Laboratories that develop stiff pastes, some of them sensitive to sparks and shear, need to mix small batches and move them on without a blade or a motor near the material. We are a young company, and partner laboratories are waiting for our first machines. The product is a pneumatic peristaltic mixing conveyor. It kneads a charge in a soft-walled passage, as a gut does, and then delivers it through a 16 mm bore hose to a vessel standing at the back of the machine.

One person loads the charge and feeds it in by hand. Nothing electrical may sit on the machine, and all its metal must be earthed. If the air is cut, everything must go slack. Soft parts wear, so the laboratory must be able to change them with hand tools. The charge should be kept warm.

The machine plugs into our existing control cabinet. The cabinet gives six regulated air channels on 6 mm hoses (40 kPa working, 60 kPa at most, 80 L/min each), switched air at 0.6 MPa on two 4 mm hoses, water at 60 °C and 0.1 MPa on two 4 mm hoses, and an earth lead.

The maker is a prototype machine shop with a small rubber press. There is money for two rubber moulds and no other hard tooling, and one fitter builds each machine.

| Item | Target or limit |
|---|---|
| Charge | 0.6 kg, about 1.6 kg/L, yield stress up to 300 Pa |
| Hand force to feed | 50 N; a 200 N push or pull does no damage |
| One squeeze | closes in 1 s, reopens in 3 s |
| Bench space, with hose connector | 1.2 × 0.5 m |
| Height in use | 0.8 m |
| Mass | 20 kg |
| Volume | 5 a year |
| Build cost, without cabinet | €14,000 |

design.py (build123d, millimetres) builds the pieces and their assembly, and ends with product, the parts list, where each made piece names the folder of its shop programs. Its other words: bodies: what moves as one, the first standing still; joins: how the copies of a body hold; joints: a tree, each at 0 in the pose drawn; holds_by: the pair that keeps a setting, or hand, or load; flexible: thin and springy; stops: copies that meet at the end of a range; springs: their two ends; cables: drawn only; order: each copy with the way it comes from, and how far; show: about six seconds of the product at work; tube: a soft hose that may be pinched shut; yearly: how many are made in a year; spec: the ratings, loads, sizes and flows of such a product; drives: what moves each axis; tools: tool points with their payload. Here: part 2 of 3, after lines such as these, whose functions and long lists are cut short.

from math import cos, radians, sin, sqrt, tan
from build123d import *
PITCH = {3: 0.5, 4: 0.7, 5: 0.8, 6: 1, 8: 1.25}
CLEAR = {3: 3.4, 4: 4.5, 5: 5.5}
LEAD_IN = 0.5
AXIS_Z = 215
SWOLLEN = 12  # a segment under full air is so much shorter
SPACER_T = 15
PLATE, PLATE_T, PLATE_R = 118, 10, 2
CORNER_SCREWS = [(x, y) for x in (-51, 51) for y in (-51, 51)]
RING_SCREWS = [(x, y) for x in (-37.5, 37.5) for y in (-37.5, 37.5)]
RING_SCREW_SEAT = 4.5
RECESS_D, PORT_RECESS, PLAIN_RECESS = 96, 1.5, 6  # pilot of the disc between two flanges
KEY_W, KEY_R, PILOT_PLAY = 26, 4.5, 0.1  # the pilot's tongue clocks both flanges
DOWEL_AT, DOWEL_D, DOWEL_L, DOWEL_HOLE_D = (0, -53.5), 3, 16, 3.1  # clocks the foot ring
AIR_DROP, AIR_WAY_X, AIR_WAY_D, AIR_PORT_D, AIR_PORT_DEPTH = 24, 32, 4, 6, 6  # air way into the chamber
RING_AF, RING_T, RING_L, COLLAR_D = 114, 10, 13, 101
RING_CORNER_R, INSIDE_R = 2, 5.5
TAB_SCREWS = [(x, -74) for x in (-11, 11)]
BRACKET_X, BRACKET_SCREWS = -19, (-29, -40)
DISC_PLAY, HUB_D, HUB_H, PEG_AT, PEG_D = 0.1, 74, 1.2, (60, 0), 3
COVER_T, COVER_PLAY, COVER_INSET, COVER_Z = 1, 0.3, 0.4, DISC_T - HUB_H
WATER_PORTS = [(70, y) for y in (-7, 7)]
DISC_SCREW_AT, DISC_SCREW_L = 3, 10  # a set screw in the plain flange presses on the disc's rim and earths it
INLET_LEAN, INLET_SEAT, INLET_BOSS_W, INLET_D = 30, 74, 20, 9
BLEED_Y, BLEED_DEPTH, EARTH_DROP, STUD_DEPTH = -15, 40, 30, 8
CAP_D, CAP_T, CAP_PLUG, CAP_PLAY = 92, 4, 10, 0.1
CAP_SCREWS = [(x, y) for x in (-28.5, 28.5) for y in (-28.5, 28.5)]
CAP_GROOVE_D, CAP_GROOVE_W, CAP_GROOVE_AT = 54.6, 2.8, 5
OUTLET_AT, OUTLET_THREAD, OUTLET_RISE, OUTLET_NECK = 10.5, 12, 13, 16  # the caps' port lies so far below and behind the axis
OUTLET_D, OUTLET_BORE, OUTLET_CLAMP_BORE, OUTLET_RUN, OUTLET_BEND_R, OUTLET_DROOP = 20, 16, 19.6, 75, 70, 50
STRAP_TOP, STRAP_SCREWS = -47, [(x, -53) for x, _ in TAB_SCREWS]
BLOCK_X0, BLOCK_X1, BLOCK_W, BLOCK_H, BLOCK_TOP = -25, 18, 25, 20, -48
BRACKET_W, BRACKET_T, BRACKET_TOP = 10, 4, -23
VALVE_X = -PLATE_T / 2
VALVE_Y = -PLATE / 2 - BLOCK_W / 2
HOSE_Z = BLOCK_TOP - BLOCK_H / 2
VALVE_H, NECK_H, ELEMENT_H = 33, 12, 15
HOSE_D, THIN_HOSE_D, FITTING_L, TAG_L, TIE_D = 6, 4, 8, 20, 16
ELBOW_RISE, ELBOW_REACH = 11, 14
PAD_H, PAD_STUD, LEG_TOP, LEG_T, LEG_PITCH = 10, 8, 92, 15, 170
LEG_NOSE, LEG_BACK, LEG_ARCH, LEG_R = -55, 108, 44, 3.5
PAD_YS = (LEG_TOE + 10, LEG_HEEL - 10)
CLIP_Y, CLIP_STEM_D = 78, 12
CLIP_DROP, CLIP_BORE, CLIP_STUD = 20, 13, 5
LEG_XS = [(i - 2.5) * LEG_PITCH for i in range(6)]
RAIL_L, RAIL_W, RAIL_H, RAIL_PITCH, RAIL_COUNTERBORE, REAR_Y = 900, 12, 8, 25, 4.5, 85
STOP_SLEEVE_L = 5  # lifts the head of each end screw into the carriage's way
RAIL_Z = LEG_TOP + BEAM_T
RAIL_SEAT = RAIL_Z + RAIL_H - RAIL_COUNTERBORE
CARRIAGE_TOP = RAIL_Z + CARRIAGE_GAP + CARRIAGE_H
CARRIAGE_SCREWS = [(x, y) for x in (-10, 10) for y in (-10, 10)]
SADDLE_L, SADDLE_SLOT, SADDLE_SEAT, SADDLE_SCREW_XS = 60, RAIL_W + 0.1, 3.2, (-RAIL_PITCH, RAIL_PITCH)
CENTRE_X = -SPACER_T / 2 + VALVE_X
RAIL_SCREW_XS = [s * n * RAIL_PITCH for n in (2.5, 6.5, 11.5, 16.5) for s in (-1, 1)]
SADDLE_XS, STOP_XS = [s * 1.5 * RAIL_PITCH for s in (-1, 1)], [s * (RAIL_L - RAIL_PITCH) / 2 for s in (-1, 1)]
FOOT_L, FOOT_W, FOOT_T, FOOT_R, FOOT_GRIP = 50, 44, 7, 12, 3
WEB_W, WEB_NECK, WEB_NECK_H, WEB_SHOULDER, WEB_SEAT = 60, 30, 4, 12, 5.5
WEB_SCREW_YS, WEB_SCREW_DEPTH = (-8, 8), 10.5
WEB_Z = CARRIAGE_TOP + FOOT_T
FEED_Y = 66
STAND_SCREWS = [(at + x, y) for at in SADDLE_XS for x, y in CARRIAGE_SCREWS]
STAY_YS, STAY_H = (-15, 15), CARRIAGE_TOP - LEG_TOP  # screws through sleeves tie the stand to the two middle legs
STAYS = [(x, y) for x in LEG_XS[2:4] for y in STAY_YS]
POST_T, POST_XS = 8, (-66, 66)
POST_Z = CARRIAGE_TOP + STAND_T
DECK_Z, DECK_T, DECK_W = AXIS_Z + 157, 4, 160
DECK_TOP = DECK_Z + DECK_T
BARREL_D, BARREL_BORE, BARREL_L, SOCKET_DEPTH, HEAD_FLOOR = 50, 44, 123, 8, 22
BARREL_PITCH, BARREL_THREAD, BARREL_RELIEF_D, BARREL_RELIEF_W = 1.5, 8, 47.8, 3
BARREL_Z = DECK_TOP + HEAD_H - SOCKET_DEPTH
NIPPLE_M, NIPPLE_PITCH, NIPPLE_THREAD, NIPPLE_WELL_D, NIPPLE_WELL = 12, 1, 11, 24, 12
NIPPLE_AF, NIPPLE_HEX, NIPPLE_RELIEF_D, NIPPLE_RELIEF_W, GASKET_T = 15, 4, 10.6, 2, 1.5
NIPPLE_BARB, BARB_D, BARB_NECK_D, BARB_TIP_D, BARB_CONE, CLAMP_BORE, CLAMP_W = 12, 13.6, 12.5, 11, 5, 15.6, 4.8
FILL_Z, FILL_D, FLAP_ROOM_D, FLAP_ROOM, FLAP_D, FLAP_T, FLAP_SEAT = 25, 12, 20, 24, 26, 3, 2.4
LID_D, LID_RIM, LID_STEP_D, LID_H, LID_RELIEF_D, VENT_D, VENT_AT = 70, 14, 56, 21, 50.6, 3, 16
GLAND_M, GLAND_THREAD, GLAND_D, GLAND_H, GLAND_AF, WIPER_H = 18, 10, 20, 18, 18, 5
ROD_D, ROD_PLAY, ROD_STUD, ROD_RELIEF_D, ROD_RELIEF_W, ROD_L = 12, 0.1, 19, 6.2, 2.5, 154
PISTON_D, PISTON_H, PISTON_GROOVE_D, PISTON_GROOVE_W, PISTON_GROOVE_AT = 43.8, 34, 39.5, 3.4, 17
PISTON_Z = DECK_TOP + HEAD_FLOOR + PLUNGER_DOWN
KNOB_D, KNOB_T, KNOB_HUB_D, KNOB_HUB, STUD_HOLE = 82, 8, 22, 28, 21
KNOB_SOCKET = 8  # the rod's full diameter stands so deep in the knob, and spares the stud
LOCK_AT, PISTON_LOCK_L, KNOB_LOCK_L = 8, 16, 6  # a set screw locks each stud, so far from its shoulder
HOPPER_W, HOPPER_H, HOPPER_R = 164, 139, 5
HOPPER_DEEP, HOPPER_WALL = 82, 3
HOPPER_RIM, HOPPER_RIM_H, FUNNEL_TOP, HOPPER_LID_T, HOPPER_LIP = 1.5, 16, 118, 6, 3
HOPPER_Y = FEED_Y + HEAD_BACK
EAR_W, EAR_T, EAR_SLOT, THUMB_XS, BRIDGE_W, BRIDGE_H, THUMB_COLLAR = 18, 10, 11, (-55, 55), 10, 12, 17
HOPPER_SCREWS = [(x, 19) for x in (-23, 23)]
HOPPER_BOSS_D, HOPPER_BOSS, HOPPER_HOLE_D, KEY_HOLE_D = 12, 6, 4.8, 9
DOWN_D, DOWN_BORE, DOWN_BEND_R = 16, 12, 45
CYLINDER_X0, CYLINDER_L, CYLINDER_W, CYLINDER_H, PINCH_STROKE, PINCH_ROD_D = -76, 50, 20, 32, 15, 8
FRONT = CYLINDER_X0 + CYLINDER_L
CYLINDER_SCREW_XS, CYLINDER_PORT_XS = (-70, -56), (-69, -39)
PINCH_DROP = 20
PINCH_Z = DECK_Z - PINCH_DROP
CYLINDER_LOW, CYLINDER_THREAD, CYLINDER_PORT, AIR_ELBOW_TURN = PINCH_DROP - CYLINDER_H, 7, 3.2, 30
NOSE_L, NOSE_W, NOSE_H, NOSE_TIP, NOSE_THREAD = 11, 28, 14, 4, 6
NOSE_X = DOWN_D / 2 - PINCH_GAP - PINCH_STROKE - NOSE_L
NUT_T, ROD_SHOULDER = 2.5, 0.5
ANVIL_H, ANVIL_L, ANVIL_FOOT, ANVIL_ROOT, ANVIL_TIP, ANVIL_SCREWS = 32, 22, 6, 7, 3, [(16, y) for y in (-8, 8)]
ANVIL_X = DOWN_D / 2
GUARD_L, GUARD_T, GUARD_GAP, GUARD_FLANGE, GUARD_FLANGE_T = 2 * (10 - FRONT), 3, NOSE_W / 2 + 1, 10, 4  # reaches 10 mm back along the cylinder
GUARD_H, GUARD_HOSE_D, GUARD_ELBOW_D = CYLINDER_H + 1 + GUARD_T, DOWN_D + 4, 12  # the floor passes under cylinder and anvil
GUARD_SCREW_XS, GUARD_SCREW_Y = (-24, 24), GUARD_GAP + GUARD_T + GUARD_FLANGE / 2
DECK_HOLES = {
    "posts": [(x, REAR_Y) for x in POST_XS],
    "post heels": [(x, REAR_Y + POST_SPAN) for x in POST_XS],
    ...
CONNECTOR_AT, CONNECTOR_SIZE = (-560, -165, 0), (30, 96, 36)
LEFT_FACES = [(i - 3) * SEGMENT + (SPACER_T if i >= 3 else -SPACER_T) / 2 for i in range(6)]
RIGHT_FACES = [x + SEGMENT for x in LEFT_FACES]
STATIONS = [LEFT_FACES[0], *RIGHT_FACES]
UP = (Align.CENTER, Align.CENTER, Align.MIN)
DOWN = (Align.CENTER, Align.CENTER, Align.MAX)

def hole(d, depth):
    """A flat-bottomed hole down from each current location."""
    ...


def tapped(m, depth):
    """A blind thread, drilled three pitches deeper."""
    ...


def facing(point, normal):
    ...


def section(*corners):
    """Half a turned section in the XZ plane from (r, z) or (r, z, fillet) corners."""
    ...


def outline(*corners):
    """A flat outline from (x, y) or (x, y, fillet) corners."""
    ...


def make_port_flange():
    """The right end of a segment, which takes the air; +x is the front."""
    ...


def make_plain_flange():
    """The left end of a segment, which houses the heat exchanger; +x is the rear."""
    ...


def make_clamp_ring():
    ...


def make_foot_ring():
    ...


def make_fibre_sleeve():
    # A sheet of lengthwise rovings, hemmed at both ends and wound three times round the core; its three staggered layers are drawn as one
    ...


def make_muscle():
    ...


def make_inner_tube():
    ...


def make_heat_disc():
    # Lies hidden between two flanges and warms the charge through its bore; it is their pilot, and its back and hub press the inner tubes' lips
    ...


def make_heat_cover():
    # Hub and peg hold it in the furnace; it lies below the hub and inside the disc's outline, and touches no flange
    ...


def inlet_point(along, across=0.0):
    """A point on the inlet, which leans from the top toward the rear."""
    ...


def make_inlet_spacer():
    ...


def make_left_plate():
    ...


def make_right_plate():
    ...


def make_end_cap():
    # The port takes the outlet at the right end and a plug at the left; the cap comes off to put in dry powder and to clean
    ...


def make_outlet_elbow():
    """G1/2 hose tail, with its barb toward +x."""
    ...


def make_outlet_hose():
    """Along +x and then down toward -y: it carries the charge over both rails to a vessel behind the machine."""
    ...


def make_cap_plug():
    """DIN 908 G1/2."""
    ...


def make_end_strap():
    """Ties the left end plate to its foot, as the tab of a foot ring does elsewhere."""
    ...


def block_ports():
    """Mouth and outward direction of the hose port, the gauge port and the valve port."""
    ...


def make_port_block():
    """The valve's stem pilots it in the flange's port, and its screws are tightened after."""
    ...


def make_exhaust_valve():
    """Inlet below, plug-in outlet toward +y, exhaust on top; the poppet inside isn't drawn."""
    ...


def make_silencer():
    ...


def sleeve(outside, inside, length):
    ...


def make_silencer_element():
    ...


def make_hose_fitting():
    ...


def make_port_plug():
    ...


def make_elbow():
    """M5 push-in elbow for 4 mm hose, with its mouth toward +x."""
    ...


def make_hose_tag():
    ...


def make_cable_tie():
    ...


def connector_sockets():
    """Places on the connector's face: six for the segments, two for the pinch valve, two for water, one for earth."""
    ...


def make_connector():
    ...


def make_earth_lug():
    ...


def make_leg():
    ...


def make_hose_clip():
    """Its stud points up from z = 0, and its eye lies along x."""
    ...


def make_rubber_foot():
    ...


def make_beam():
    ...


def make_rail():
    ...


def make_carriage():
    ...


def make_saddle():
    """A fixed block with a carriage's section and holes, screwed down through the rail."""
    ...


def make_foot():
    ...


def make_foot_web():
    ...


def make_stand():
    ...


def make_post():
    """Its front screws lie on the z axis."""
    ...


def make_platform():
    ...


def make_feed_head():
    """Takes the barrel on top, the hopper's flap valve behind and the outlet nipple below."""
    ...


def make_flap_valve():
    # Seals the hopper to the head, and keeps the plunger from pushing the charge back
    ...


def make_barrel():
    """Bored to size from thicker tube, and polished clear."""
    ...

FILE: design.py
def make_barrel_cap():
    r, step = LID_D / 2, LID_STEP_D / 2
    with BuildPart() as p:
        revolve(section((BARREL_D / 2, 0), (r - 1, 0), (r, 1), (r, LID_RIM - 2), (r - 2, LID_RIM), (step, LID_RIM), (step, LID_H - 1), (step - 1, LID_H),
                        (GLAND_M / 2, LID_H), (GLAND_M / 2, BARREL_THREAD), (LID_RELIEF_D / 2, BARREL_THREAD), (LID_RELIEF_D / 2, BARREL_THREAD - BARREL_RELIEF_W),
                        (BARREL_D / 2, BARREL_THREAD - BARREL_RELIEF_W)), Axis.Z)
        with Locations((0, VENT_AT)):
            Hole(VENT_D / 2)
    return p.part


def make_gland():
    """A bought guide bush with its wiper's seat on top; its shoulder is z = 0."""
    with BuildPart() as p:
        Cylinder(GLAND_M / 2, GLAND_THREAD, align=DOWN)
        with BuildSketch():
            RegularPolygon(GLAND_D / 2, 6, major_radius=False)
        extrude(amount=5)
        Cylinder(GLAND_AF / 2 - 1, GLAND_H, align=UP)
        Hole((ROD_D + ROD_PLAY) / 2)
    return p.part


def make_wiper():
    return sleeve(GLAND_AF - 1, ROD_D, WIPER_H)


def make_piston():
    """Its O-ring is squeezed by a tenth, and runs in silicone grease."""
    r, g0, g1 = PISTON_D / 2, PISTON_GROOVE_AT - PISTON_GROOVE_W / 2, PISTON_GROOVE_AT + PISTON_GROOVE_W / 2
    with BuildPart() as p:
        revolve(section((0, 0), (r - 1, 0), (r, 1), (r, g0), (PISTON_GROOVE_D / 2, g0), (PISTON_GROOVE_D / 2, g1), (r, g1), (r, PISTON_H - 1), (r - 1, PISTON_H), (0, PISTON_H)), Axis.Z)
        with Locations((0, 0, PISTON_H)):
            tapped(8, STUD_HOLE)
        with Locations(facing((0, r, PISTON_H - LOCK_AT), (0, 1, 0))):
            hole(4, r)
    return p.part


def make_plunger_rod():
    end = [(0, -ROD_STUD), (3.2, -ROD_STUD), (4, 0.8 - ROD_STUD), (4, -ROD_RELIEF_W), (ROD_RELIEF_D / 2, -ROD_RELIEF_W), (ROD_RELIEF_D / 2, 0), (ROD_D / 2 - LEAD_IN, 0), (ROD_D / 2, LEAD_IN)]
    with BuildPart() as p:
        revolve(section(*end, *[(r, ROD_L - z) for r, z in end[::-1]]), Axis.Z)
    return p.part


def make_knob():
    top = KNOB_HUB + KNOB_T
    with BuildPart() as p:
        revolve(section((0, 0), (KNOB_HUB_D / 2 - 1, 0), (KNOB_HUB_D / 2, 1), (KNOB_HUB_D / 2, KNOB_HUB, 2), (KNOB_D / 2, KNOB_HUB, 2), (KNOB_D / 2, top, 2), (0, top)), Axis.Z)
        with Locations(facing((0, 0, 0), (0, 0, -1))):
            hole(ROD_D + ROD_PLAY, KNOB_SOCKET)
            tapped(8, KNOB_SOCKET + STUD_HOLE)
        with Locations(facing((0, KNOB_HUB_D / 2, KNOB_SOCKET + LOCK_AT), (0, 1, 0))):
            hole(4, KNOB_HUB_D / 2)
    return p.part


def nipple_hexagon():
    with BuildSketch() as s:
        RegularPolygon(NIPPLE_AF / 2, 6, major_radius=False)
    return s.face()


def make_nipple():
    """Its thread points down from z = 0, and its barb up."""
    m, barb, tip = NIPPLE_M / 2, BARB_D / 2, NIPPLE_HEX + NIPPLE_BARB
    with BuildPart() as p:
        revolve(section((0, -NIPPLE_THREAD), (m - 0.6, -NIPPLE_THREAD), (m, 0.6 - NIPPLE_THREAD), (m, -NIPPLE_RELIEF_W), (NIPPLE_RELIEF_D / 2, -NIPPLE_RELIEF_W),
                        (NIPPLE_RELIEF_D / 2, 0), (BARB_NECK_D / 2, 0), (BARB_NECK_D / 2, tip - BARB_CONE - 1), (barb, tip - BARB_CONE), (BARB_TIP_D / 2, tip), (0, tip)), Axis.Z)
        extrude(nipple_hexagon(), NIPPLE_HEX)
        Hole(INLET_D / 2)
    return p.part


def clamp_tie(bore):
    """A cable tie drawn tight round a hose."""
    with BuildPart() as p:
        with BuildSketch():
            Circle(bore / 2 + 1.2)
            with Locations((bore / 2 + 2, 0)):
                RectangleRounded(5, 6, 1)
            Circle(bore / 2, mode=Mode.SUBTRACT)
        extrude(amount=CLAMP_W)
    return p.part


def hopper_plan(grow=0.0):
    """The hopper's outline, whose front wall is y = 0."""
    with BuildSketch() as s:
        with Locations((0, HOPPER_DEEP / 2)):
            RectangleRounded(HOPPER_W + 2 * grow, HOPPER_DEEP + 2 * grow, max(HOPPER_R + grow, 1))
    return s.face()


def funnel(grow, low):
    """From the inside of the walls down to the outlet in the front wall."""
    w, deep, near = HOPPER_W / 2 - HOPPER_WALL + grow / 2, HOPPER_DEEP - HOPPER_WALL + grow / 2, HOPPER_WALL - grow / 2
    mouth = FILL_D / 2 + 1 + grow
    top = Pos(0, 0, FUNNEL_TOP - grow) * outline((-w, near), (w, near), (w, deep), (-w, deep))
    foot = Pos(0, 0, low) * outline((-mouth, near), (mouth, near), (mouth, near + 5 + 2 * grow), (-mouth, near + 5 + 2 * grow))
    with BuildPart() as p:
        loft([foot, top], ruled=True)
    return p.part


def make_hopper():
    floor, reach = FILL_Z - FILL_D / 2 - 1, HOPPER_Y - REAR_Y
    with BuildPart() as p:
        extrude(hopper_plan(), HOPPER_H)
        extrude(Pos(0, 0, HOPPER_H - HOPPER_RIM_H) * hopper_plan(HOPPER_RIM), HOPPER_RIM_H)
        extrude(hopper_plan(-HOPPER_WALL), HOPPER_H, mode=Mode.SUBTRACT)
        # The floor slopes to the outlet, and the room under it is open
        add(funnel(HOPPER_WALL, floor - HOPPER_WALL))
        extrude(Pos(0, 0, FUNNEL_TOP - HOPPER_WALL - 1) * hopper_plan(-1), HOPPER_WALL + 1)
        add(funnel(0, floor), mode=Mode.SUBTRACT)
        with Locations(facing((0, 0, FILL_Z), (0, -1, 0))):
            hole(FILL_D, HOPPER_WALL + 1)
        # Two screws draw the front wall onto the feed head; the key reaches them through the rear wall
        with Locations(*[facing((x, 0, z), (0, -1, 0)) for x, z in HOPPER_SCREWS]):
            Cylinder(HOPPER_BOSS_D / 2, HOPPER_BOSS, align=DOWN)
            hole(HOPPER_HOLE_D, HOPPER_BOSS)
        with Locations(*[facing((x, HOPPER_DEEP, z), (0, 1, 0)) for x, z in HOPPER_SCREWS]):
            hole(KEY_HOLE_D, HOPPER_WALL)
        # Forked ears slide onto the sleeves of the platform's screws
        with BuildSketch():
            with Locations(*[(x, -reach) for x in POST_XS]):
                Circle(EAR_W / 2)
                Rectangle(EAR_W, reach + 1, align=(Align.CENTER, Align.MIN))
                Circle(EAR_SLOT / 2, mode=Mode.SUBTRACT)
                Rectangle(EAR_SLOT, EAR_W, align=(Align.CENTER, Align.MAX), mode=Mode.SUBTRACT)
        extrude(amount=EAR_T)
        with Locations(*[(x, HOPPER_DEEP / 2, HOPPER_H - HOPPER_LIP - 1) for x in THUMB_XS]):
            Box(BRIDGE_W, HOPPER_DEEP - HOPPER_WALL, BRIDGE_H, align=DOWN)
            hole(4, BRIDGE_H)
    return p.part


def make_hopper_lid():
    with BuildPart() as p:
        extrude(hopper_plan(HOPPER_RIM), HOPPER_LID_T)
        fillet(p.faces().sort_by(Axis.Z)[-1].edges(), 1.5)
        extrude(hopper_plan(-HOPPER_WALL - 0.4), HOPPER_LIP, dir=(0, 0, -1))
        extrude(Pos(0, 0, -HOPPER_LIP) * hopper_plan(-2 * HOPPER_WALL), HOPPER_LIP + HOPPER_LID_T - HOPPER_WALL, mode=Mode.SUBTRACT)
        with Locations(*[(x, HOPPER_DEEP / 2, HOPPER_LID_T) for x in THUMB_XS]):
            Cylinder(BRIDGE_W / 2, HOPPER_LID_T + HOPPER_LIP + 1, align=DOWN)
            Hole(CLEAR[4] / 2)
        with Locations((0, HOPPER_DEEP * 0.8)):
            Hole(VENT_D / 2)
    return p.part


def make_thumb_screw():
    with BuildPart() as p:
        revolve(section((0, -16), (2, -16), (2, 0), (3.5, 0), (3.5, 2), (2.5, 3), (2.5, THUMB_COLLAR - 2), (6.5, THUMB_COLLAR + 1), (6.5, THUMB_COLLAR + 5, 1), (0, THUMB_COLLAR + 5)), Axis.Z)
    return p.part


def make_down_tube():
    """From the feed head straight down through the pinch valve, then forward to the inlet."""
    lean = radians(INLET_LEAN)
    knee, run = AXIS_Z + FEED_Y / tan(lean), DOWN_BEND_R * tan(lean / 2)
    y, z = inlet_point(INLET_SEAT + GASKET_T + NIPPLE_HEX)
    top, bent = (0, FEED_Y, DECK_TOP + NIPPLE_WELL - GASKET_T - NIPPLE_HEX), (0, FEED_Y - run * sin(lean), knee - run * cos(lean))
    with BuildPart() as p:
        with BuildLine():
            Line(top, (0, FEED_Y, knee + run))
            TangentArc((0, FEED_Y, knee + run), bent, tangent=(0, 0, -1))
            Line(bent, (0, y, AXIS_Z + z))
        with BuildSketch(Plane(top)):
            Circle(DOWN_D / 2)
            Circle(DOWN_BORE / 2, mode=Mode.SUBTRACT)
        sweep()
    return p.part


def make_pinch_cylinder():
    """Its axis is x, its front face x = 0."""
    with BuildPart() as p:
        with Locations((0, 0, PINCH_DROP)):
            Box(CYLINDER_L, CYLINDER_W, CYLINDER_H, align=(Align.MAX, Align.CENTER, Align.MAX))
        chamfer(p.edges().filter_by(Axis.X), 2)
        with Locations(*[(-CYLINDER_L / 2, s * CYLINDER_W / 2, CYLINDER_LOW + 4.5) for s in (-1, 1)]):
            Box(CYLINDER_L, 4, 3, mode=Mode.SUBTRACT)
        with Locations(facing((0, 0, 0), (1, 0, 0))):
            hole(PINCH_ROD_D + 0.1, CYLINDER_L - 5)
        with Locations(facing((-15, 0, 0), (1, 0, 0))):
            hole(16, CYLINDER_L - 20)
        with Locations(*[(x - FRONT, 0, PINCH_DROP) for x in CYLINDER_SCREW_XS]):
            hole(4, CYLINDER_THREAD)
        with Locations(*[facing((x - FRONT, 0, CYLINDER_LOW), (0, 0, -1)) for x in CYLINDER_PORT_XS]):
            hole(5, CYLINDER_PORT)
            hole(2, -CYLINDER_LOW)
    return p.part


def make_pinch_rod():
    """Along z, with the cylinder's front face at z = 0."""
    out, stop = NOSE_X - FRONT, -15 - PINCH_STROKE
    with BuildPart() as p:
        revolve(section((0, stop - 10), (7.95, stop - 10), (7.95, stop), (PINCH_ROD_D / 2, stop), (PINCH_ROD_D / 2, ROD_SHOULDER), (2.5, ROD_SHOULDER), (2.5, out + NOSE_THREAD - 1), (0, out + NOSE_THREAD - 1)), Axis.Z)
    return p.part


def nose_outline():
    h, tip = NOSE_H / 2, NOSE_TIP / 2
    return outline((0, -h, 0.5), (NOSE_L - 4, -h, 1), (NOSE_L, -tip, 2), (NOSE_L, tip, 2), (NOSE_L - 4, h, 1), (0, h, 0.5))


def make_pinch_nose():
    with BuildPart() as p:
        extrude(nose_outline(), NOSE_W)
        with Locations(facing((0, 0, NOSE_W / 2), (-1, 0, 0))):
            tapped(5, NOSE_THREAD)
    return p.part


def anvil_outline():
    return outline((0, 0, 0.5), (0, -ANVIL_H, 1), (ANVIL_TIP, -ANVIL_H, 1), (ANVIL_ROOT, -ANVIL_FOOT, INSIDE_R), (ANVIL_L, -ANVIL_FOOT, 1), (ANVIL_L, 0, 0.5))


def make_pinch_anvil():
    with BuildPart() as p:
        extrude(anvil_outline(), NOSE_W)
        with Locations(*[facing((x, 0, NOSE_W / 2 + y), (0, 1, 0)) for x, y in ANVIL_SCREWS]):
            hole(CLEAR[4], ANVIL_FOOT)
    return p.part


def guard_outline():
    """Seen along the row, from the hose's axis and the platform: a flange, a wall and a floor."""
    inside, outside, floor = -GUARD_GAP, -GUARD_GAP - GUARD_T, GUARD_T - GUARD_H
    edge = outside - GUARD_FLANGE
    return outline((edge, 0), (edge, -GUARD_FLANGE_T), (outside, -GUARD_FLANGE_T, 1), (outside, -GUARD_H, 2),
                   (-0.25, -GUARD_H), (-0.25, floor), (inside, floor, 1), (inside, 0))


def make_pinch_guard():
    """One closes the nip in front and one behind, so each end clears the cylinder's air elbow."""
    middle, floor = GUARD_L / 2, GUARD_T - GUARD_H
    with BuildPart() as p:
        extrude(guard_outline(), GUARD_L)
        with Locations(facing((0, floor, middle), (0, 1, 0))):
            hole(GUARD_HOSE_D, GUARD_T)
        with Locations(*[facing((0, floor, middle + s * CYLINDER_PORT_XS[1]), (0, 1, 0)) for s in (-1, 1)]):
            hole(GUARD_ELBOW_D, GUARD_T)
        with Locations(*[facing((-GUARD_SCREW_Y, 0, middle + x), (0, 1, 0)) for x in GUARD_SCREW_XS]):
            hole(CLEAR[4], GUARD_FLANGE_T)
    return p.part


# ---------------------------------------------------------------- standard parts
def cap_screw(m, length):
    """ISO 4762."""
    with BuildPart() as p:
        Cylinder(m / 2, length, align=DOWN)
        Cylinder({3: 5.5, 4: 7, 5: 8.5}[m] / 2, m, align=UP)
        chamfer(p.faces().sort_by(Axis.Z)[-1].edges(), m / 10)
        with BuildSketch(Plane.XY.offset(m)):
            RegularPolygon({3: 2.5, 4: 3, 5: 4}[m] / 2, 6, major_radius=False)
        extrude(amount=-0.55 * m, mode=Mode.SUBTRACT)
    return p.part


def flat_screw(m, length):
    """ISO 10642."""
    with BuildPart() as p:
        revolve(section((0, -length), (m / 2, -length), (m / 2, -0.62 * m), (1.12 * m, 0), (0, 0)), Axis.Z)
        with BuildSketch():
            RegularPolygon({4: 2.5, 5: 3}[m] / 2, 6, major_radius=False)
        extrude(amount=-0.44 * m, mode=Mode.SUBTRACT)
    return p.part


def button_screw(length):
    """ISO 7380 M5. Its 3 mm key passes the core of an M5 thread: a straight driver reaches it through the empty hole in the segment's other flange."""
    with BuildPart() as p:
        with BuildSketch(Plane.XZ):
            with BuildLine():
                Polyline((1.9, 2.75), (0, 2.75), (0, -length), (2.5, -length), (2.5, 0), (4.75, 0), (4.75, 0.4))
                ThreePointArc((4.75, 0.4), (3.5, 1.8), (1.9, 2.75))
            make_face()
        revolve(axis=Axis.Z)
        with BuildSketch(Plane.XY.offset(2.75)):
            RegularPolygon(3 / 2, 6, major_radius=False)
        extrude(amount=-2, mode=Mode.SUBTRACT)
    return p.part


def make_dowel():
    """ISO 2338."""
    with BuildPart() as p:
        Cylinder(DOWEL_D / 2, DOWEL_L, align=UP)
        chamfer(p.edges().filter_by(GeomType.CIRCLE), 0.3)
    return p.part


def set_screw(m, length):
    """ISO 4026."""
    with BuildPart() as p:
        Cylinder(m / 2, length, align=DOWN)
        chamfer(p.faces().sort_by(Axis.Z)[0].edges(), 0.12 * m)
        with BuildSketch():
            RegularPolygon(m / 4, 6, major_radius=False)
        extrude(amount=-0.6 * m, mode=Mode.SUBTRACT)
    return p.part


def make_lock_nut():
    """ISO 4035 M5."""
    with BuildPart() as p:
        with BuildSketch():
            RegularPolygon(4, 6, major_radius=False)
        extrude(amount=NUT_T)
        Hole(5 / 2)
    return p.part


def o_ring(bore, cord):
    with BuildPart() as p:
        Torus((bore + cord) / 2, cord / 2)
    return p.part


# ---------------------------------------------------------------- places
def rightward(x, y=0.0, z=AXIS_Z):
    """z along the row to the right, y up, x to the rear."""
    return Location(Plane((x, y, z), x_dir=(0, 1, 0), z_dir=(1, 0, 0)))


def leftward(x, y=0.0, z=AXIS_Z):
    """z along the row to the left, y up, x to the front."""
    return Location(Plane((x, y, z), x_dir=(0, -1, 0), z_dir=(-1, 0, 0)))


def frontward(x, y, z):
    """z to the front, y up, x to the right."""
    return Location(Plane((x, y, z), x_dir=(1, 0, 0), z_dir=(0, -1, 0)))


def hanging(x, y, z):
    return Pos(x, y, z) * Rot(180, 0, 0)


FOOT_XS = [x + VALVE_X for x in STATIONS]
SLIDING = [0, 1, 2, 4, 5, 6]
HEATED = [1, 2, 4, 5]
MIDDLES = [(a + b) / 2 for a, b in zip(LEFT_FACES, RIGHT_FACES)]
TUBE_SHIFT = (PLAIN_RECESS - PORT_RECESS) / 2
DISC_X = DISC_PLAY / 2 - PORT_RECESS
OUTLET = Vector(STATIONS[6] + PLATE_T + CAP_T, OUTLET_AT, AXIS_Z - OUTLET_AT)
BLOCK_Y = -PLATE / 2
RAIL_SCREWS = [(x, 0) for x in RAIL_SCREW_XS] + [(x, REAR_Y) for x in RAIL_SCREW_XS[2:]]
SADDLES = [(CENTRE_X, 0), *[(x, REAR_Y) for x in SADDLE_XS]]
CAP_Z = BARREL_Z + BARREL_L - BARREL_THREAD
ROD_Z = PISTON_Z + PISTON_H
LID_Z = DECK_TOP + HOPPER_H
HOSE_ENDS = [Vector(x + BLOCK_X0 - FITTING_L, VALVE_Y, AXIS_Z + HOSE_Z) for x in RIGHT_FACES]
TAG_WAYS = [Vector(-8, -3, -3.5).normalized()] + [Vector(-9, -4, 0).normalized()] * 5
TAG_STARTS = [end + Vector(shift) for end, shift in zip(HOSE_ENDS, [(-38, -12, -7)] + [(-17, -4, 0)] * 5)]
TIE_AT, TIE_WAY = Vector(-404, -140, 86), Vector(-8, -1, -2.6).normalized()

if __name__ == "__main__":
    port_flange, plain_flange, clamp_ring, foot_ring = make_port_flange(), make_plain_flange(), make_clamp_ring(), make_foot_ring()
    muscle, fibres, inner_tube, dowel, clip = make_muscle(), make_fibre_sleeve(), make_inner_tube(), make_dowel(), make_hose_clip()
    heat_disc, heat_cover, end_cap, elbow, nipple = make_heat_disc(), make_heat_cover(), make_end_cap(), make_elbow(), make_nipple()
    block, valve, silencer, element = make_port_block(), make_exhaust_valve(), make_silencer(), make_silencer_element()
    fitting, plug, tag = make_hose_fitting(), make_port_plug(), make_hose_tag()
    leg, pad, beam, rail, carriage, saddle = make_leg(), make_rubber_foot(), make_beam(), make_rail(), make_carriage(), make_saddle()
    foot, web, post, thumb_screw = make_foot(), make_foot_web(), make_post(), make_thumb_screw()
    m3x6, m3x8, m3x12, m3x14, m4x10, m4x12, m4x16, m4x20 = (cap_screw(*s) for s in ((3, 6), (3, 8), (3, 12), (3, 14), (4, 10), (4, 12), (4, 16), (4, 20)))
    m5x12, m5x20, m5x25, button5x20, button5x35 = *(cap_screw(5, n) for n in (12, 20, 25)), button_screw(20), button_screw(35)
    flat4x10, flat4x12, flat4x16, flat4x30, flat5x16 = (flat_screw(*s) for s in ((4, 10), (4, 12), (4, 16), (4, 30), (5, 16)))
    stop_sleeve, cap_seal, valve_seal = sleeve(5.5, 3.2, STOP_SLEEVE_L), o_ring(54, 2), o_ring(4.5, 1)
    guard, disc_screw, m4x8 = make_pinch_guard(), set_screw(3, DISC_SCREW_L), cap_screw(4, 8)
    stay_sleeve, ear_sleeve, gasket, hose_clamp = sleeve(8, 4.3, STAY_H), sleeve(10, 5.3, EAR_T), sleeve(15.5, 12.2, GASKET_T), clamp_tie(CLAMP_BORE)
    ends = [rightward(STATIONS[0] - PLATE_T), leftward(STATIONS[6] + PLATE_T)]
    caps = [ends[0], ends[1] * Rot(0, 0, -90)]
    outlet = rightward(*OUTLET)
    flanges = [place for a, b in zip(LEFT_FACES, RIGHT_FACES) for place in (rightward(a), leftward(b))]
    blocks = [frontward(x, BLOCK_Y, AXIS_Z) for x in RIGHT_FACES]
    valves = [Pos(x + VALVE_X, VALVE_Y, AXIS_Z + BLOCK_TOP) for x in RIGHT_FACES]
    tags = [facing(start, way) for start, way in zip(TAG_STARTS, TAG_WAYS)]
    spacer = rightward(-SPACER_T / 2)
    inlet_y, inlet_z = inlet_point(INLET_SEAT)
    nipple_seats = [hanging(0, FEED_Y, DECK_TOP + NIPPLE_WELL), facing((0, inlet_y, AXIS_Z + inlet_z), (0, *inlet_point(1)))]
    assembly = Compound(children=[
        *[rightward(x - LEG_T / 2, 0, 0) * leg for x in LEG_XS],  # Leg
        *[Pos(x, y, PAD_H) * pad for x in LEG_XS for y in PAD_YS],  # Rubber foot
        *[Pos(x, CLIP_Y, LEG_ARCH) * clip for x in LEG_XS[:3]],  # Hose clip
        *[Pos(0, y, LEG_TOP) * beam for y in (0, REAR_Y)],  # Beam
        *[Pos(x, y, RAIL_Z) * flat4x10 for x in LEG_XS for y in (0, REAR_Y)],  # Beam screw
        *[Pos(0, y, RAIL_Z) * rail for y in (0, REAR_Y)],  # Rail
        *[Pos(x, y, RAIL_SEAT) * m3x8 for x, y in RAIL_SCREWS],  # Rail screw
        *[Pos(x, 0, RAIL_SEAT) * stop_sleeve for x in STOP_XS],  # Stop sleeve
        *[Pos(x, 0, RAIL_SEAT + STOP_SLEEVE_L) * m3x12 for x in STOP_XS],  # Stop screw
        *[Pos(FOOT_XS[k], 0, CARRIAGE_TOP) * carriage for k in SLIDING],  # Carriage
        *[Pos(x, y, CARRIAGE_TOP) * saddle for x, y in SADDLES],  # Saddle
        *[Pos(at + x, y, CARRIAGE_TOP - SADDLE_SEAT) * m3x14 for at, y in SADDLES for x in SADDLE_SCREW_XS],  # Saddle screw
        *[Pos(x, 0, CARRIAGE_TOP) * foot for x in FOOT_XS],  # Foot
        *[rightward(x - PLATE_T, 0, WEB_Z) * web for x in STATIONS],  # Foot web
        *[hanging(x, y, CARRIAGE_TOP) * flat4x16 for x in FOOT_XS for y in WEB_SCREW_YS],  # Web screw
        *[Pos(at + x, y, CARRIAGE_TOP + FOOT_GRIP) * m3x6 for at in FOOT_XS for x, y in CARRIAGE_SCREWS],  # Foot screw
        *[rightward(at - WEB_SEAT) * Pos(x, y) * m5x12 for at in STATIONS for x, y in TAB_SCREWS],  # Tab screw
        *[rightward(x) * plain_flange for x in LEFT_FACES],  # Plain flange
        *[leftward(x) * port_flange for x in RIGHT_FACES],  # Port flange
        *[rightward(x + PLATE_T) * clamp_ring for x in LEFT_FACES],  # Clamp ring
        *[leftward(x - PLATE_T) * foot_ring for x in RIGHT_FACES],  # Foot ring
        *[place * hanging(x, y, RING_SCREW_SEAT) * m4x12 for place in flanges for x, y in RING_SCREWS],  # Ring screw
        *[leftward(x) * Pos(*DOWEL_AT) * dowel for x in RIGHT_FACES],  # Ring dowel
        *[rightward(x) * muscle for x in MIDDLES],  # Muscle
        *[rightward(x) * fibres for x in MIDDLES],  # Fibre sleeve
        *[rightward(x + TUBE_SHIFT) * inner_tube for x in MIDDLES],  # Inner tube
        *[rightward(STATIONS[k] + DISC_X) * heat_disc for k in HEATED],  # Heat disc
        *[rightward(STATIONS[k] + DISC_X + COVER_Z) * heat_cover for k in HEATED],  # Heat cover
        *[rightward(STATIONS[k]) * facing((0, (RECESS_D - PILOT_PLAY) / 2 + DISC_SCREW_L, DISC_SCREW_AT), (0, 1, 0)) * disc_screw for k in HEATED],  # Disc screw
        *[rightward(STATIONS[k] + DISC_X) * hanging(x, y, 0) * elbow for k in HEATED for x, y in WATER_PORTS],  # Water elbow
        spacer * make_inlet_spacer(),  # Inlet spacer-1
        spacer * facing((BLEED_Y, PLATE / 2, SPACER_T / 2), (0, 1, 0)) * sleeve(10, 5.3, 1),  # Bleed washer-1
        spacer * facing((BLEED_Y, PLATE / 2 + 1, SPACER_T / 2), (0, 1, 0)) * cap_screw(5, STUD_DEPTH),  # Bleed screw-1
        Location(Plane((0, PLATE / 2, AXIS_Z - EARTH_DROP), x_dir=(0, 0, -1), z_dir=(0, 1, 0))) * make_earth_lug(),  # Earth lug-1
        facing((0, PLATE / 2 + 0.8, AXIS_Z - EARTH_DROP), (0, 1, 0)) * cap_screw(4, STUD_DEPTH),  # Earth screw-1
        ends[0] * make_left_plate(),  # Left plate-1
        ends[1] * make_right_plate(),  # Right plate-1
        leftward(STATIONS[0] - PLATE_T) * make_end_strap(),  # End strap-1
        *[leftward(STATIONS[0] - PLATE_T - RING_T + WEB_SEAT) * Pos(x, y) * m5x12 for x, y in STRAP_SCREWS],  # Strap screw
        *[rightward(STATIONS[k] + PLATE_T) * Pos(x, y) * button5x20 for k in SLIDING[:-1] for x, y in CORNER_SCREWS],  # Corner screw
        *[rightward(SPACER_T / 2 + PLATE_T) * Pos(x, y) * button5x35 for x, y in CORNER_SCREWS],  # Centre screw
        *[rightward(STATIONS[6] + PLATE_T) * Pos(x, y) * m5x20 for x, y in CORNER_SCREWS],  # Plate screw
        *[place * end_cap for place in caps],  # End cap
        caps[0] * hanging(OUTLET_AT, -OUTLET_AT, -CAP_T) * make_cap_plug(),  # Cap plug-1
        outlet * make_outlet_elbow(),  # Outlet elbow-1
        outlet * Pos(OUTLET_NECK, 0, OUTLET_RISE) * make_outlet_hose(),  # Outlet hose-1
        outlet * Location(Plane((OUTLET_NECK + 2, 0, OUTLET_RISE), x_dir=(0, 1, 0), z_dir=(1, 0, 0))) * clamp_tie(OUTLET_CLAMP_BORE),  # Outlet clamp-1
        *[place * Pos(0, 0, CAP_GROOVE_AT) * cap_seal for place in ends],  # Cap seal
        *[place * hanging(x, y, -CAP_T) * flat4x12 for place in ends for x, y in CAP_SCREWS],  # Cap screw
        *[place * block for place in blocks],  # Port block
        *[place * Pos(BRACKET_X, y, BRACKET_T) * m4x10 for place in blocks for y in BRACKET_SCREWS],  # Block screw
        *[place * facing(*block_ports()[0]) * fitting for place in blocks],  # Hose fitting
        *[place * facing(*block_ports()[1]) * plug for place in blocks],  # Port plug
        *[place * valve for place in valves],  # Exhaust valve
        *[place * facing((0, BLOCK_W / 2 + 3, -AIR_DROP - BLOCK_TOP), (0, 1, 0)) * valve_seal for place in valves],  # Valve seal
        *[place * Pos(0, 0, VALVE_H) * silencer for place in valves],  # Silencer
        *[place * Pos(0, 0, VALVE_H + NECK_H) * element for place in valves],  # Silencer element
        tags[0] * tag,  # Green tag-1
        tags[1] * tag,  # Red tag-1
        tags[2] * tag,  # Violet tag-1
        tags[3] * tag,  # Grey tag-1
        tags[4] * tag,  # Blue tag-1
        tags[5] * tag,  # Cream tag-1
        Location(Plane(TIE_AT, x_dir=TIE_WAY.cross(Vector(0, 0, 1)), z_dir=TIE_WAY)) * make_cable_tie(),  # Cable tie-1
        Pos(*CONNECTOR_AT) * make_connector(),  # Connector-1
        Pos(0, REAR_Y, CARRIAGE_TOP) * make_stand(),  # Stand-1
        *[Pos(x, REAR_Y + y, CARRIAGE_TOP + FOOT_GRIP) * m3x6 for x, y in STAND_SCREWS],  # Stand screw
        *[Pos(x, REAR_Y, POST_Z) * post for x in POST_XS],  # Post
        *[Pos(x, REAR_Y + y, LEG_TOP) * stay_sleeve for x, y in STAYS],  # Stay sleeve
        *[Pos(x, REAR_Y + y, POST_Z) * flat4x30 for x, y in STAYS],  # Stay screw
        *[hanging(x, REAR_Y, CARRIAGE_TOP) * flat5x16 for x in POST_XS],  # Post screw
        *[place * flat4x16 for place in [hanging(x, y, CARRIAGE_TOP) for x, y in DECK_HOLES["post heels"]] + [Pos(x, y, DECK_TOP) for x, y in DECK_HOLES["post heels"]]],  # Heel screw
        Pos(0, 0, DECK_Z) * make_platform(),  # Platform-1
        *[Pos(x, y, DECK_TOP) * ear_sleeve for x, y in DECK_HOLES["posts"]],  # Ear sleeve
        *[Pos(x, y, DECK_TOP + EAR_T) * m5x25 for x, y in DECK_HOLES["posts"]],  # Ear screw
        Pos(0, FEED_Y, DECK_TOP) * make_feed_head(),  # Feed head-1
        *[hanging(x, y, DECK_Z) * m4x16 for x, y in DECK_HOLES["head"]],  # Head screw
        frontward(0, HOPPER_Y + FLAP_T - FLAP_SEAT, DECK_TOP + FILL_Z) * make_flap_valve(),  # Flap valve-1
        Pos(0, FEED_Y, BARREL_Z) * make_barrel(),  # Barrel-1
        Pos(0, FEED_Y, CAP_Z) * make_barrel_cap(),  # Barrel cap-1
        Pos(0, FEED_Y, CAP_Z + LID_H) * make_gland(),  # Gland-1
        Pos(0, FEED_Y, CAP_Z + LID_H + GLAND_H) * make_wiper(),  # Wiper-1
        Pos(0, FEED_Y, PISTON_Z) * make_piston(),  # Piston-1
        Pos(0, FEED_Y, PISTON_Z + PISTON_GROOVE_AT) * o_ring(39, 2.5),  # Piston seal-1
        Pos(0, FEED_Y, ROD_Z) * make_plunger_rod(),  # Plunger rod-1
        Pos(0, FEED_Y, ROD_Z + ROD_L - KNOB_SOCKET) * make_knob(),  # Knob-1
        facing((0, FEED_Y + 8 / 2 + PISTON_LOCK_L, ROD_Z - LOCK_AT), (0, 1, 0)) * set_screw(4, PISTON_LOCK_L),  # Piston lock-1
        facing((0, FEED_Y + 8 / 2 + KNOB_LOCK_L, ROD_Z + ROD_L + LOCK_AT), (0, 1, 0)) * set_screw(4, KNOB_LOCK_L),  # Knob lock-1
        Pos(0, HOPPER_Y, DECK_TOP) * make_hopper(),  # Hopper-1
        Pos(0, HOPPER_Y, LID_Z) * make_hopper_lid(),  # Hopper lid-1
        *[facing((x, HOPPER_Y + HOPPER_BOSS, DECK_TOP + z), (0, 1, 0)) * m4x16 for x, z in HOPPER_SCREWS],  # Hopper screw
        *[Pos(x, HOPPER_Y + HOPPER_DEEP / 2, LID_Z + HOPPER_LID_T) * thumb_screw for x in THUMB_XS],  # Thumb screw
        *[seat * gasket for seat in nipple_seats],  # Nipple gasket
        *[seat * Pos(0, 0, GASKET_T) * nipple for seat in nipple_seats],  # Nipple
        *[seat * Pos(0, 0, GASKET_T + NIPPLE_HEX + 0.5) * Rot(0, 0, turn) * hose_clamp for seat, turn in zip(nipple_seats, (180, 0))],  # Hose clamp
        make_down_tube(),  # Down tube-1
        Pos(FRONT, FEED_Y, PINCH_Z) * make_pinch_cylinder(),  # Pinch cylinder-1
        rightward(FRONT, FEED_Y, PINCH_Z) * make_pinch_rod(),  # Pinch rod-1
        *[Pos(x, y, DECK_TOP) * m4x10 for x, y in DECK_HOLES["cylinder"]],  # Cylinder screw
        *[hanging(x, FEED_Y, DECK_Z - CYLINDER_H) * Rot(0, 0, -AIR_ELBOW_TURN) * elbow for x in CYLINDER_PORT_XS],  # Air elbow
        frontward(NOSE_X, FEED_Y + NOSE_W / 2, PINCH_Z) * make_pinch_nose(),  # Pinch nose-1
        rightward(NOSE_X - NUT_T, FEED_Y, PINCH_Z) * make_lock_nut(),  # Lock nut-1
        frontward(ANVIL_X, FEED_Y + NOSE_W / 2, DECK_Z) * make_pinch_anvil(),  # Pinch anvil-1
        *[hanging(x, y, DECK_Z - ANVIL_FOOT) * m4x20 for x, y in DECK_HOLES["anvil"]],  # Anvil screw
        *[place * guard for place in (rightward(-GUARD_L / 2, FEED_Y, DECK_Z), leftward(GUARD_L / 2, FEED_Y, DECK_Z))],  # Pinch guard
        *[hanging(x, y, DECK_Z - GUARD_FLANGE_T) * m4x8 for x, y in DECK_HOLES["guards"]],  # Guard screw
    ])

# ---------------------------------------------------------------- the product
ALUMINIUM, RED = "aluminium 6061-T6", "#8a0f22 anodised aluminium"
ACETAL, WHITE, CREAM = "acetal (POM)", "#eeebe2 plastic", "#dcd0a2 plastic"
GUIDE = "linear guide MGN12, rail 900 with MGN12H carriages"
SILENCER = "exhaust silencer M6 with porous element"
CYLINDER = "compact air cylinder 16 x 15, double acting, non-rotating rod"
GLAND = "acetal rod guide bush M18x1 for 12 mm, with wiper"


def made(name, material, finish, **more):
    return {name: {"folder": name.lower().replace(" ", "_"), "material": material, "finish": finish, **more}}


def thread(male, d, pitch, start, end):
    return {"male": male, "d": d, "pitch": pitch, "from": list(start), "to": list(end)}


def stud(d, pitch, length):
    return [thread(True, d, pitch, (0, 0, 0), (0, 0, -length))]


def copies(name, *numbers):
    return [f"{name}-{n}" for n in numbers]


def batch(name, index, size):
    """The index-th run of size copies."""
    return copies(name, *range(index * size + 1, (index + 1) * size + 1))


def rubber(i):
    """The muscle, its fibres and the inner tube of segment i."""
    return [f"{name}-{i + 1}" for name in ("Muscle", "Fibre sleeve", "Inner tube")]


def air_parts(i):
    return [f"{name}-{i + 1}" for name in ("Port block", "Hose fitting", "Port plug", "Exhaust valve", "Valve seal", "Silencer", "Silencer element")]


def joint_screws(k):
    """The four screws that hold station k together."""
    return every("Centre screw", 4) if k == 3 else every("Plate screw", 4) if k == 6 else batch("Corner screw", SLIDING.index(k), 4)


def station(k):
    """All that slides with station k."""
    parts = [f"Carriage-{SLIDING.index(k) + 1}", f"Foot-{k + 1}", f"Foot web-{k + 1}", *batch("Web screw", k, 2), *batch("Foot screw", k, 4),
             *batch("Tab screw", k, 2), *joint_screws(k)]
    if k > 0:
        parts += [f"Port flange-{k}", f"Foot ring-{k}", f"Ring dowel-{k}", *batch("Ring screw", 2 * k - 1, 4), *air_parts(k - 1), *batch("Block screw", k - 1, 2), f"{list(TAGS)[k - 1]}-1"]
    if k < 6:
        parts += [f"Plain flange-{k + 1}", f"Clamp ring-{k + 1}", *batch("Ring screw", 2 * k, 4)]
    if k in HEATED:
        n = HEATED.index(k)
        parts += [f"Heat disc-{n + 1}", f"Heat cover-{n + 1}", f"Disc screw-{n + 1}", *batch("Water elbow", n, 2)]
    if k in (0, 6):
        parts += [f"End cap-{k // 6 + 1}", f"Cap seal-{k // 6 + 1}", *batch("Cap screw", k // 6, 4)]
        parts += ["Right plate-1", "Outlet elbow-1", "Outlet hose-1", "Outlet clamp-1"] if k else ["Left plate-1", "Cap plug-1", "End strap-1", *batch("Strap screw", 0, 2)]
    return parts + rubber(k if k < 3 else k - 1)


BODY = [f"station {k + 1}" if k in SLIDING else "frame" for k in range(7)]
INNER = [i + 1 if i < 3 else i for i in range(6)]  # each segment's station nearer the inlet
OUTER = [i if i < 3 else i + 1 for i in range(6)]
LEFT, RIGHT, FORE, AFT, ABOVE, BELOW = [-1, 0, 0], [1, 0, 0], [0, -1, 0], [0, 1, 0], [0, 0, 1], [0, 0, -1]
INLET_WAY = [0, *inlet_point(1)]
TAGS = {"Green tag": "#8fa090", "Red tag": "#b0244a", "Violet tag": "#c4b4d0", "Grey tag": "#46464e", "Blue tag": "#1f6c9c", "Cream tag": "#d4d0a8"}


def put(names, way=None, travel=40, **more):
    return {"put": [names] if isinstance(names, str) else names, **({"from": way, "travel": travel} if way else {}), **more}


def group(name, *steps):
    return {"group": name, "steps": list(steps)}


def every(name, count):
    return batch(name, 0, count)


def foot_steps(k):
    """The foot of station k, with its carriage if it slides."""
    carriage = [put(f"Carriage-{SLIDING.index(k) + 1}", BELOW), put(batch("Foot screw", k, 4), ABOVE, 60)] if k in SLIDING else []
    return group(f"foot {k + 1}", put(f"Foot-{k + 1}"), put(f"Foot web-{k + 1}", ABOVE), put(batch("Web screw", k, 2), BELOW), *carriage)


def segment_steps(i):
    """The muscle is folded through both rings until its rims lie on their shoulders; the spigots, wetted with soap, go in after."""
    muscle_copy, fibre_copy, tube_copy = rubber(i)
    n = i + 1
    foot = [put(f"@foot {n + 1}", RIGHT), put(batch("Tab screw", n, 2), RIGHT)] if n in SLIDING else []
    return group(f"segment {n}", put(fibre_copy), put(muscle_copy, in_place="poured"),  # pressed and cured round the fibres
                 put(f"Clamp ring-{n}", LEFT), put(f"Foot ring-{n}", RIGHT),
                 put(f"Plain flange-{n}", LEFT), put(batch("Ring screw", 2 * i, 4), LEFT),
                 put(f"@port flange {n}", RIGHT), put(batch("Ring screw", 2 * i + 1, 4), RIGHT), put(tube_copy, LEFT, 140), *foot)


def row_steps(i, travel):
    """Segment i goes onto the row; its screws are laid in from the side and driven through its port flange, and its heat exchanger follows."""
    k, screws = i + 1, joint_screws(i)
    steps = [put(f"@segment {k}", RIGHT, travel), put(screws[:2], path=[[37, 0, 0], [0, -60, 0]]), put(screws[2:], path=[[37, 0, 0], [0, 60, 0]])]
    if k not in HEATED:
        return steps
    return steps + [put(f"@heat exchanger {HEATED.index(k) + 1}", RIGHT), put(batch("Water elbow", HEATED.index(k), 2), LEFT, 10)]


def air_steps(i):
    block_copy, fitting_copy, plug_copy, valve_copy, seal_copy, *silencer_copies = air_parts(i)
    return [group(f"valve {i + 1}", put(block_copy), put(fitting_copy, LEFT), put(plug_copy, RIGHT), put(valve_copy, ABOVE), put(seal_copy, AFT), put(silencer_copies, ABOVE)),
            put(f"@valve {i + 1}", FORE), put(batch("Block screw", i, 2), FORE)]


ORDER = [
    *[group(f"heat exchanger {n}", put(f"Heat disc-{n}"), put(f"Heat cover-{n}", RIGHT)) for n in range(1, 5)],
    group("legs", put(every("Leg", 6)), put(every("Rubber foot", 12), BELOW), put(every("Hose clip", 3), BELOW)), put("@legs"),
    put(every("Beam", 2), ABOVE), put(every("Beam screw", 12), ABOVE), put(every("Rail", 2), ABOVE), put(every("Rail screw", len(RAIL_SCREWS)), ABOVE),
    put(every("Saddle", 3), ABOVE), put(every("Saddle screw", 6), ABOVE),
    *[foot_steps(k) for k in range(7)], put("@foot 4", ABOVE), put(batch("Foot screw", 3, 4), ABOVE, 60),
    *[group(f"port flange {n}", put(f"Port flange-{n}"), put(f"Ring dowel-{n}", LEFT)) for n in range(1, 7)],
    *[segment_steps(i) for i in range(6)],
    # The left half runs onto the rail up to the centre foot; the right half is built on the rail, one segment after the other
    group("left half", put("Left plate-1"), put("End strap-1", LEFT), put(every("Strap screw", 2), LEFT), put("@foot 1", RIGHT), put(batch("Tab screw", 0, 2), RIGHT),
          *[step for i in range(3) for step in row_steps(i, 40)]),
    put("@left half", LEFT, RAIL_L / 2 + 20), put(batch("Tab screw", 3, 2), RIGHT), put("Inlet spacer-1", RIGHT),
    *[step for i in range(3, 6) for step in row_steps(i, RAIL_L / 2 + 20 - LEFT_FACES[i])], put("Right plate-1", RIGHT), put(joint_screws(6), RIGHT),
    put(every("Stop sleeve", 2), ABOVE), put(every("Stop screw", 2), ABOVE), put(every("Disc screw", 4), ABOVE),
    put("Nipple gasket-2", INLET_WAY), put("Nipple-2", INLET_WAY), put("Bleed washer-1", ABOVE), put("Bleed screw-1", ABOVE), put("Earth lug-1", AFT), put("Earth screw-1", AFT),
    group("end cap 1", put("End cap-1"), put("Cap seal-1", RIGHT), put("Cap plug-1", LEFT)),
    group("end cap 2", put("End cap-2"), put("Cap seal-2", LEFT), put("Outlet elbow-1", RIGHT), put("Outlet clamp-1", AFT), put("Outlet hose-1", AFT)),
    put("@end cap 1", LEFT), put(batch("Cap screw", 0, 4), LEFT), put("@end cap 2", RIGHT), put(batch("Cap screw", 1, 4), RIGHT),
    *[step for i in range(6) for step in air_steps(i)],
    group("stand", put("Stand-1"), put(every("Post", 2), ABOVE), put(every("Post screw", 2), BELOW), put(batch("Heel screw", 0, 2), BELOW)),
    put(every("Stay sleeve", 4), ABOVE), put("@stand", path=[[0, 0, 5], [0, 80, 0]]), put(every("Stand screw", 8), ABOVE), put(every("Stay screw", 4), ABOVE),
    group("pinch cylinder", put(["Pinch cylinder-1", "Pinch rod-1"]), put("Lock nut-1", RIGHT), put("Pinch nose-1", RIGHT), put(every("Air elbow", 2), BELOW)),
    group("plunger", put("Piston-1"), put("Piston seal-1", ABOVE), put("Plunger rod-1", ABOVE), put("Piston lock-1", AFT)),
    group("barrel cap", put("Barrel cap-1"), put(["Gland-1", "Wiper-1"], ABOVE)),
    group("feed head", put("Feed head-1"), put("Barrel-1", ABOVE), put("Nipple gasket-1", BELOW), put("Nipple-1", BELOW),
          put("Hose clamp-1", BELOW), put("Down tube-1", BELOW)),
    group("feeder", put("Platform-1"), put("@feed head", FORE, 80), put(every("Head screw", 4), BELOW), put("Pinch anvil-1", BELOW), put(every("Anvil screw", 2), BELOW)),
    # The down tube's free end is led onto the inlet's nipple, in the open, as the feeder comes down
    put("Hose clamp-2", INLET_WAY), put("@feeder", path=[[0, *inlet_point(NIPPLE_BARB + 3)], [0, 0, 100]]),
    put(batch("Heel screw", 1, 2), ABOVE), put(every("Ear sleeve", 2), ABOVE), put(every("Ear screw", 2), ABOVE),
    put("@pinch cylinder", path=[[0, 0, -8], [0, -80, 0]]), put(every("Cylinder screw", 2), ABOVE),
    put("Pinch guard-1", FORE), put("Pinch guard-2", AFT),     put(batch("Guard screw", 0, 2), path=[[0, 0, -10], [0, -80, 0]]), put(batch("Guard screw", 1, 2), path=[[0, 0, -10], [0, 110, 0]]),
    put("Flap valve-1", AFT), put("Hopper-1", AFT, 110), put(every("Hopper screw", 2), AFT, 110),
    put("@plunger", ABOVE, 140), put("@barrel cap", ABOVE, 100), put("Knob-1", ABOVE), put("Knob lock-1", AFT),
    put("Hopper lid-1", ABOVE), put(every("Thumb screw", 2), ABOVE), put("Connector-1", LEFT),
    put([f"{name}-1" for name in TAGS], FORE), put("Cable tie-1", FORE),
]


# The free run of each air hose, from its tag to the bundle: the station that a place follows, and the place
HOSE_RUNS = [
    [(1, (-354, -106, 123)), (3, (-382, -128, 101))],
    [(1, (-241, -95, 147)), (1, (-297, -105, 127)), (3, (-350, -119, 106))],
    [(2, (-133, -95, 153)), (2, (-240, -108, 134)), (3, (-330, -124, 108))],
    [(3, (-13, -94, 155)), (3, (-165, -109, 141)), (3, (-307, -129, 112))],
    [(4, (117, -94, 161)), (3, (-13, -102, 154)), (3, (-165, -117, 135)), (3, (-322, -138, 102))],
    [(5, (229, -94, 158)), (4, (116, -101, 158)), (3, (-12, -109, 151)), (3, (-163, -125, 131)), (3, (-318, -146, 96)), (3, (-420, -165, 62))],
]


def socket(n):
    y, z = connector_sockets()[n]
    x0, y0, _ = CONNECTOR_AT
    return [["frame", [x0 + CONNECTOR_SIZE[0] / 2 + gap, y0 + y, z], LEFT] for gap in (14, -10)]


def air_hose(i):
    body, start, way = BODY[i + 1], TAG_STARTS[i], TAG_WAYS[i]
    places = [start + way * TAG_L, *[Vector(p) for _, p in HOSE_RUNS[i]], TIE_AT if i < 5 else Vector(socket(0)[0][1])]
    run = [[BODY[k], list(places[n + 1]), list((places[n + 2] - places[n]).normalized())] for n, (k, _) in enumerate(HOSE_RUNS[i])]
    turn, out = radians(100 - 72 * (0, 1, 2, 4, 3, 0)[i]), HOSE_D / 2 / sin(radians(36))  # five hoses lie in a ring under the tie
    tied = [["frame", list(TIE_AT + Vector(0, cos(turn), sin(turn)) * out), list(TIE_WAY)]] if i < 5 else []
    return {"d": HOSE_D, "finish": "black plastic", "through": [
        [body, list(HOSE_ENDS[i] + Vector(FITTING_L, 0, 0)), LEFT], [body, list(HOSE_ENDS[i]), LEFT], [body, list(start), list(way)], [body, list(places[0]), list(way)],
        *run, *tied, *socket((4, 5, 3, 1, 2, 0)[i])]}


def clipped(n, x):
    """The way to socket n through the clip of the leg at x."""
    turn = radians(72 * (9 - n))
    return [["frame", [x + side * LEG_T, CLIP_Y + 3.8 * cos(turn), LEG_ARCH - CLIP_DROP + 3.8 * sin(turn)], LEFT] for side in (1, -1)]


def rear_run(n):
    """Under the two left legs, and round the left end to socket n."""
    out = 6 * (n - 6)
    return [*clipped(n, LEG_XS[1]), *clipped(n, LEG_XS[0]), ["frame", [-475 - out, 20, 3], FORE], ["frame", [-480 - out, -90, 3], FORE], *socket(n)]


def water_x(k):
    return STATIONS[k] + DISC_X - ELBOW_RISE


def water_port(k, upper, inward=False):
    x, y, z = water_x(k), WATER_PORTS[0][0] + ELBOW_REACH, AXIS_Z + WATER_PORTS[upper][1]
    ends = [[BODY[k], [x, y + gap, z], FORE if inward else AFT] for gap in (-6, 4)]
    return ends[::-1] if inward else ends


def thin_hose(*through, finish="#b8bcc0 plastic"):
    return {"d": THIN_HOSE_D, "finish": finish, "through": list(through)}


def lane(n):
    """How far back the hose to socket n passes behind the stand."""
    return 116 + 5 * (n - 6)


def down_run(n, x):
    """Down behind the stand and the third leg."""
    y = lane(n)
    return [["frame", [x, y, AXIS_Z - 50], BELOW], ["frame", [x, y, POST_Z + 5], BELOW], ["frame", [LEG_XS[2], y, LEG_TOP - 5], [-1, 0, -1]],
            ["frame", [-104, y, LEG_ARCH + 10], BELOW], ["frame", [-135, y - 8, LEG_ARCH - CLIP_DROP], [-3, -1, 0]], *rear_run(n)]


def pinch_hose(n):
    turn = radians(AIR_ELBOW_TURN)
    mouth, way = Vector(CYLINDER_PORT_XS[n], FEED_Y, DECK_Z - CYLINDER_H - ELBOW_RISE), Vector(cos(turn), sin(turn), 0)
    x, y = -55 + 5 * n, lane(6 + n)
    return thin_hose(*[["frame", list(mouth + way * r), list(way)] for r in (ELBOW_REACH - 4, ELBOW_REACH + 2)],
                     ["frame", [mouth.X + 22 - 2 * n, 100 + 4 * n, mouth.Z - 12 - 4 * n], [-0.4, 1, -0.8]], ["frame", [x, y, mouth.Z - 60], BELOW], *down_run(6 + n, x))


def water_loop(a, b, upper, y):
    """From the heat exchanger of station a to that of station b."""
    way, z = RIGHT if b > a else LEFT, AXIS_Z + WATER_PORTS[upper][1]
    return thin_hose(*water_port(a, upper), *[[BODY[k], [water_x(k) + way[0] * d, y, z], way] for k, d in ((a, 35), (b, -35))], *water_port(b, upper, True))


def water_lead(k, n):
    y, way = lane(8 + n), LEFT if k > 3 else RIGHT
    across = [[BODY[k], [water_x(k) + 35 * way[0], y, AXIS_Z - 12], way]] + ([["frame", [-30, y, AXIS_Z - 15], LEFT]] if k > 3 else [])
    return thin_hose(*water_port(k, False), *across, *down_run(8 + n, -66))


def wave(*shut):
    """The joints' values with these segments inflated and the others relaxed."""
    return {f"segment {n}": SWOLLEN if n in shut else 0 for n in range(1, 7)}


product = {
    "name": "Pneumatic peristaltic mixing conveyor",
    "yearly": 5,
    "pieces": {
        **made("Port flange", ALUMINIUM, RED), **made("Plain flange", ALUMINIUM, RED),
        **made("Clamp ring", ALUMINIUM, RED), **made("Foot ring", ALUMINIUM, RED),
        **made("Left plate", ALUMINIUM, RED), **made("Right plate", ALUMINIUM, RED),
        **made("End cap", ALUMINIUM, RED), **made("End strap", ALUMINIUM, RED),
        **made("Port block", ALUMINIUM, RED), **made("Foot", ALUMINIUM, RED), **made("Foot web", ALUMINIUM, RED),
        **made("Muscle", "rubber NR", "#303436 rubber"), **made("Inner tube", "rubber NR", "#c9a45c rubber"),
        **made("Heat disc", ALUMINIUM, "aluminium"), **made("Heat cover", "aluminium 3003 brazing sheet", "aluminium"),
        **made("Inlet spacer", ALUMINIUM, "#8d9cc4 anodised aluminium"),
        **made("Leg", ALUMINIUM, "aluminium"), **made("Beam", ALUMINIUM, "aluminium"), **made("Saddle", ALUMINIUM, "aluminium"),
        **made("Stand", ALUMINIUM, "aluminium"), **made("Platform", "aluminium 5052-H32", "aluminium"),
        **made("Post", ALUMINIUM, "#26272a anodised aluminium"),
        **made("Feed head", "acrylic", WHITE),
        **made("Barrel", "acrylic", "clear", threads=[thread(True, BARREL_D, BARREL_PITCH, (0, 0, BARREL_L), (0, 0, BARREL_L - BARREL_THREAD))]),
        **made("Barrel cap", ACETAL, WHITE, threads=[thread(False, BARREL_D, BARREL_PITCH, (0, 0, 0), (0, 0, BARREL_THREAD - BARREL_RELIEF_W))]),
        **made("Piston", ACETAL, WHITE, threads=[thread(False, 8, PITCH[8], (0, 0, PISTON_H), (0, 0, PISTON_H - STUD_HOLE))]),
        **made("Plunger rod", ALUMINIUM, "#e6e4dc anodised aluminium",
               threads=[thread(True, 8, PITCH[8], (0, 0, z + s * ROD_RELIEF_W), (0, 0, z + s * ROD_STUD)) for z, s in ((0, -1), (ROD_L, 1))]),
        **made("Knob", ACETAL, CREAM, threads=[thread(False, 8, PITCH[8], (0, 0, KNOB_SOCKET), (0, 0, KNOB_SOCKET + STUD_HOLE))]),
        **made("Hopper", "PA12", CREAM), **made("Hopper lid", "PA12", CREAM),
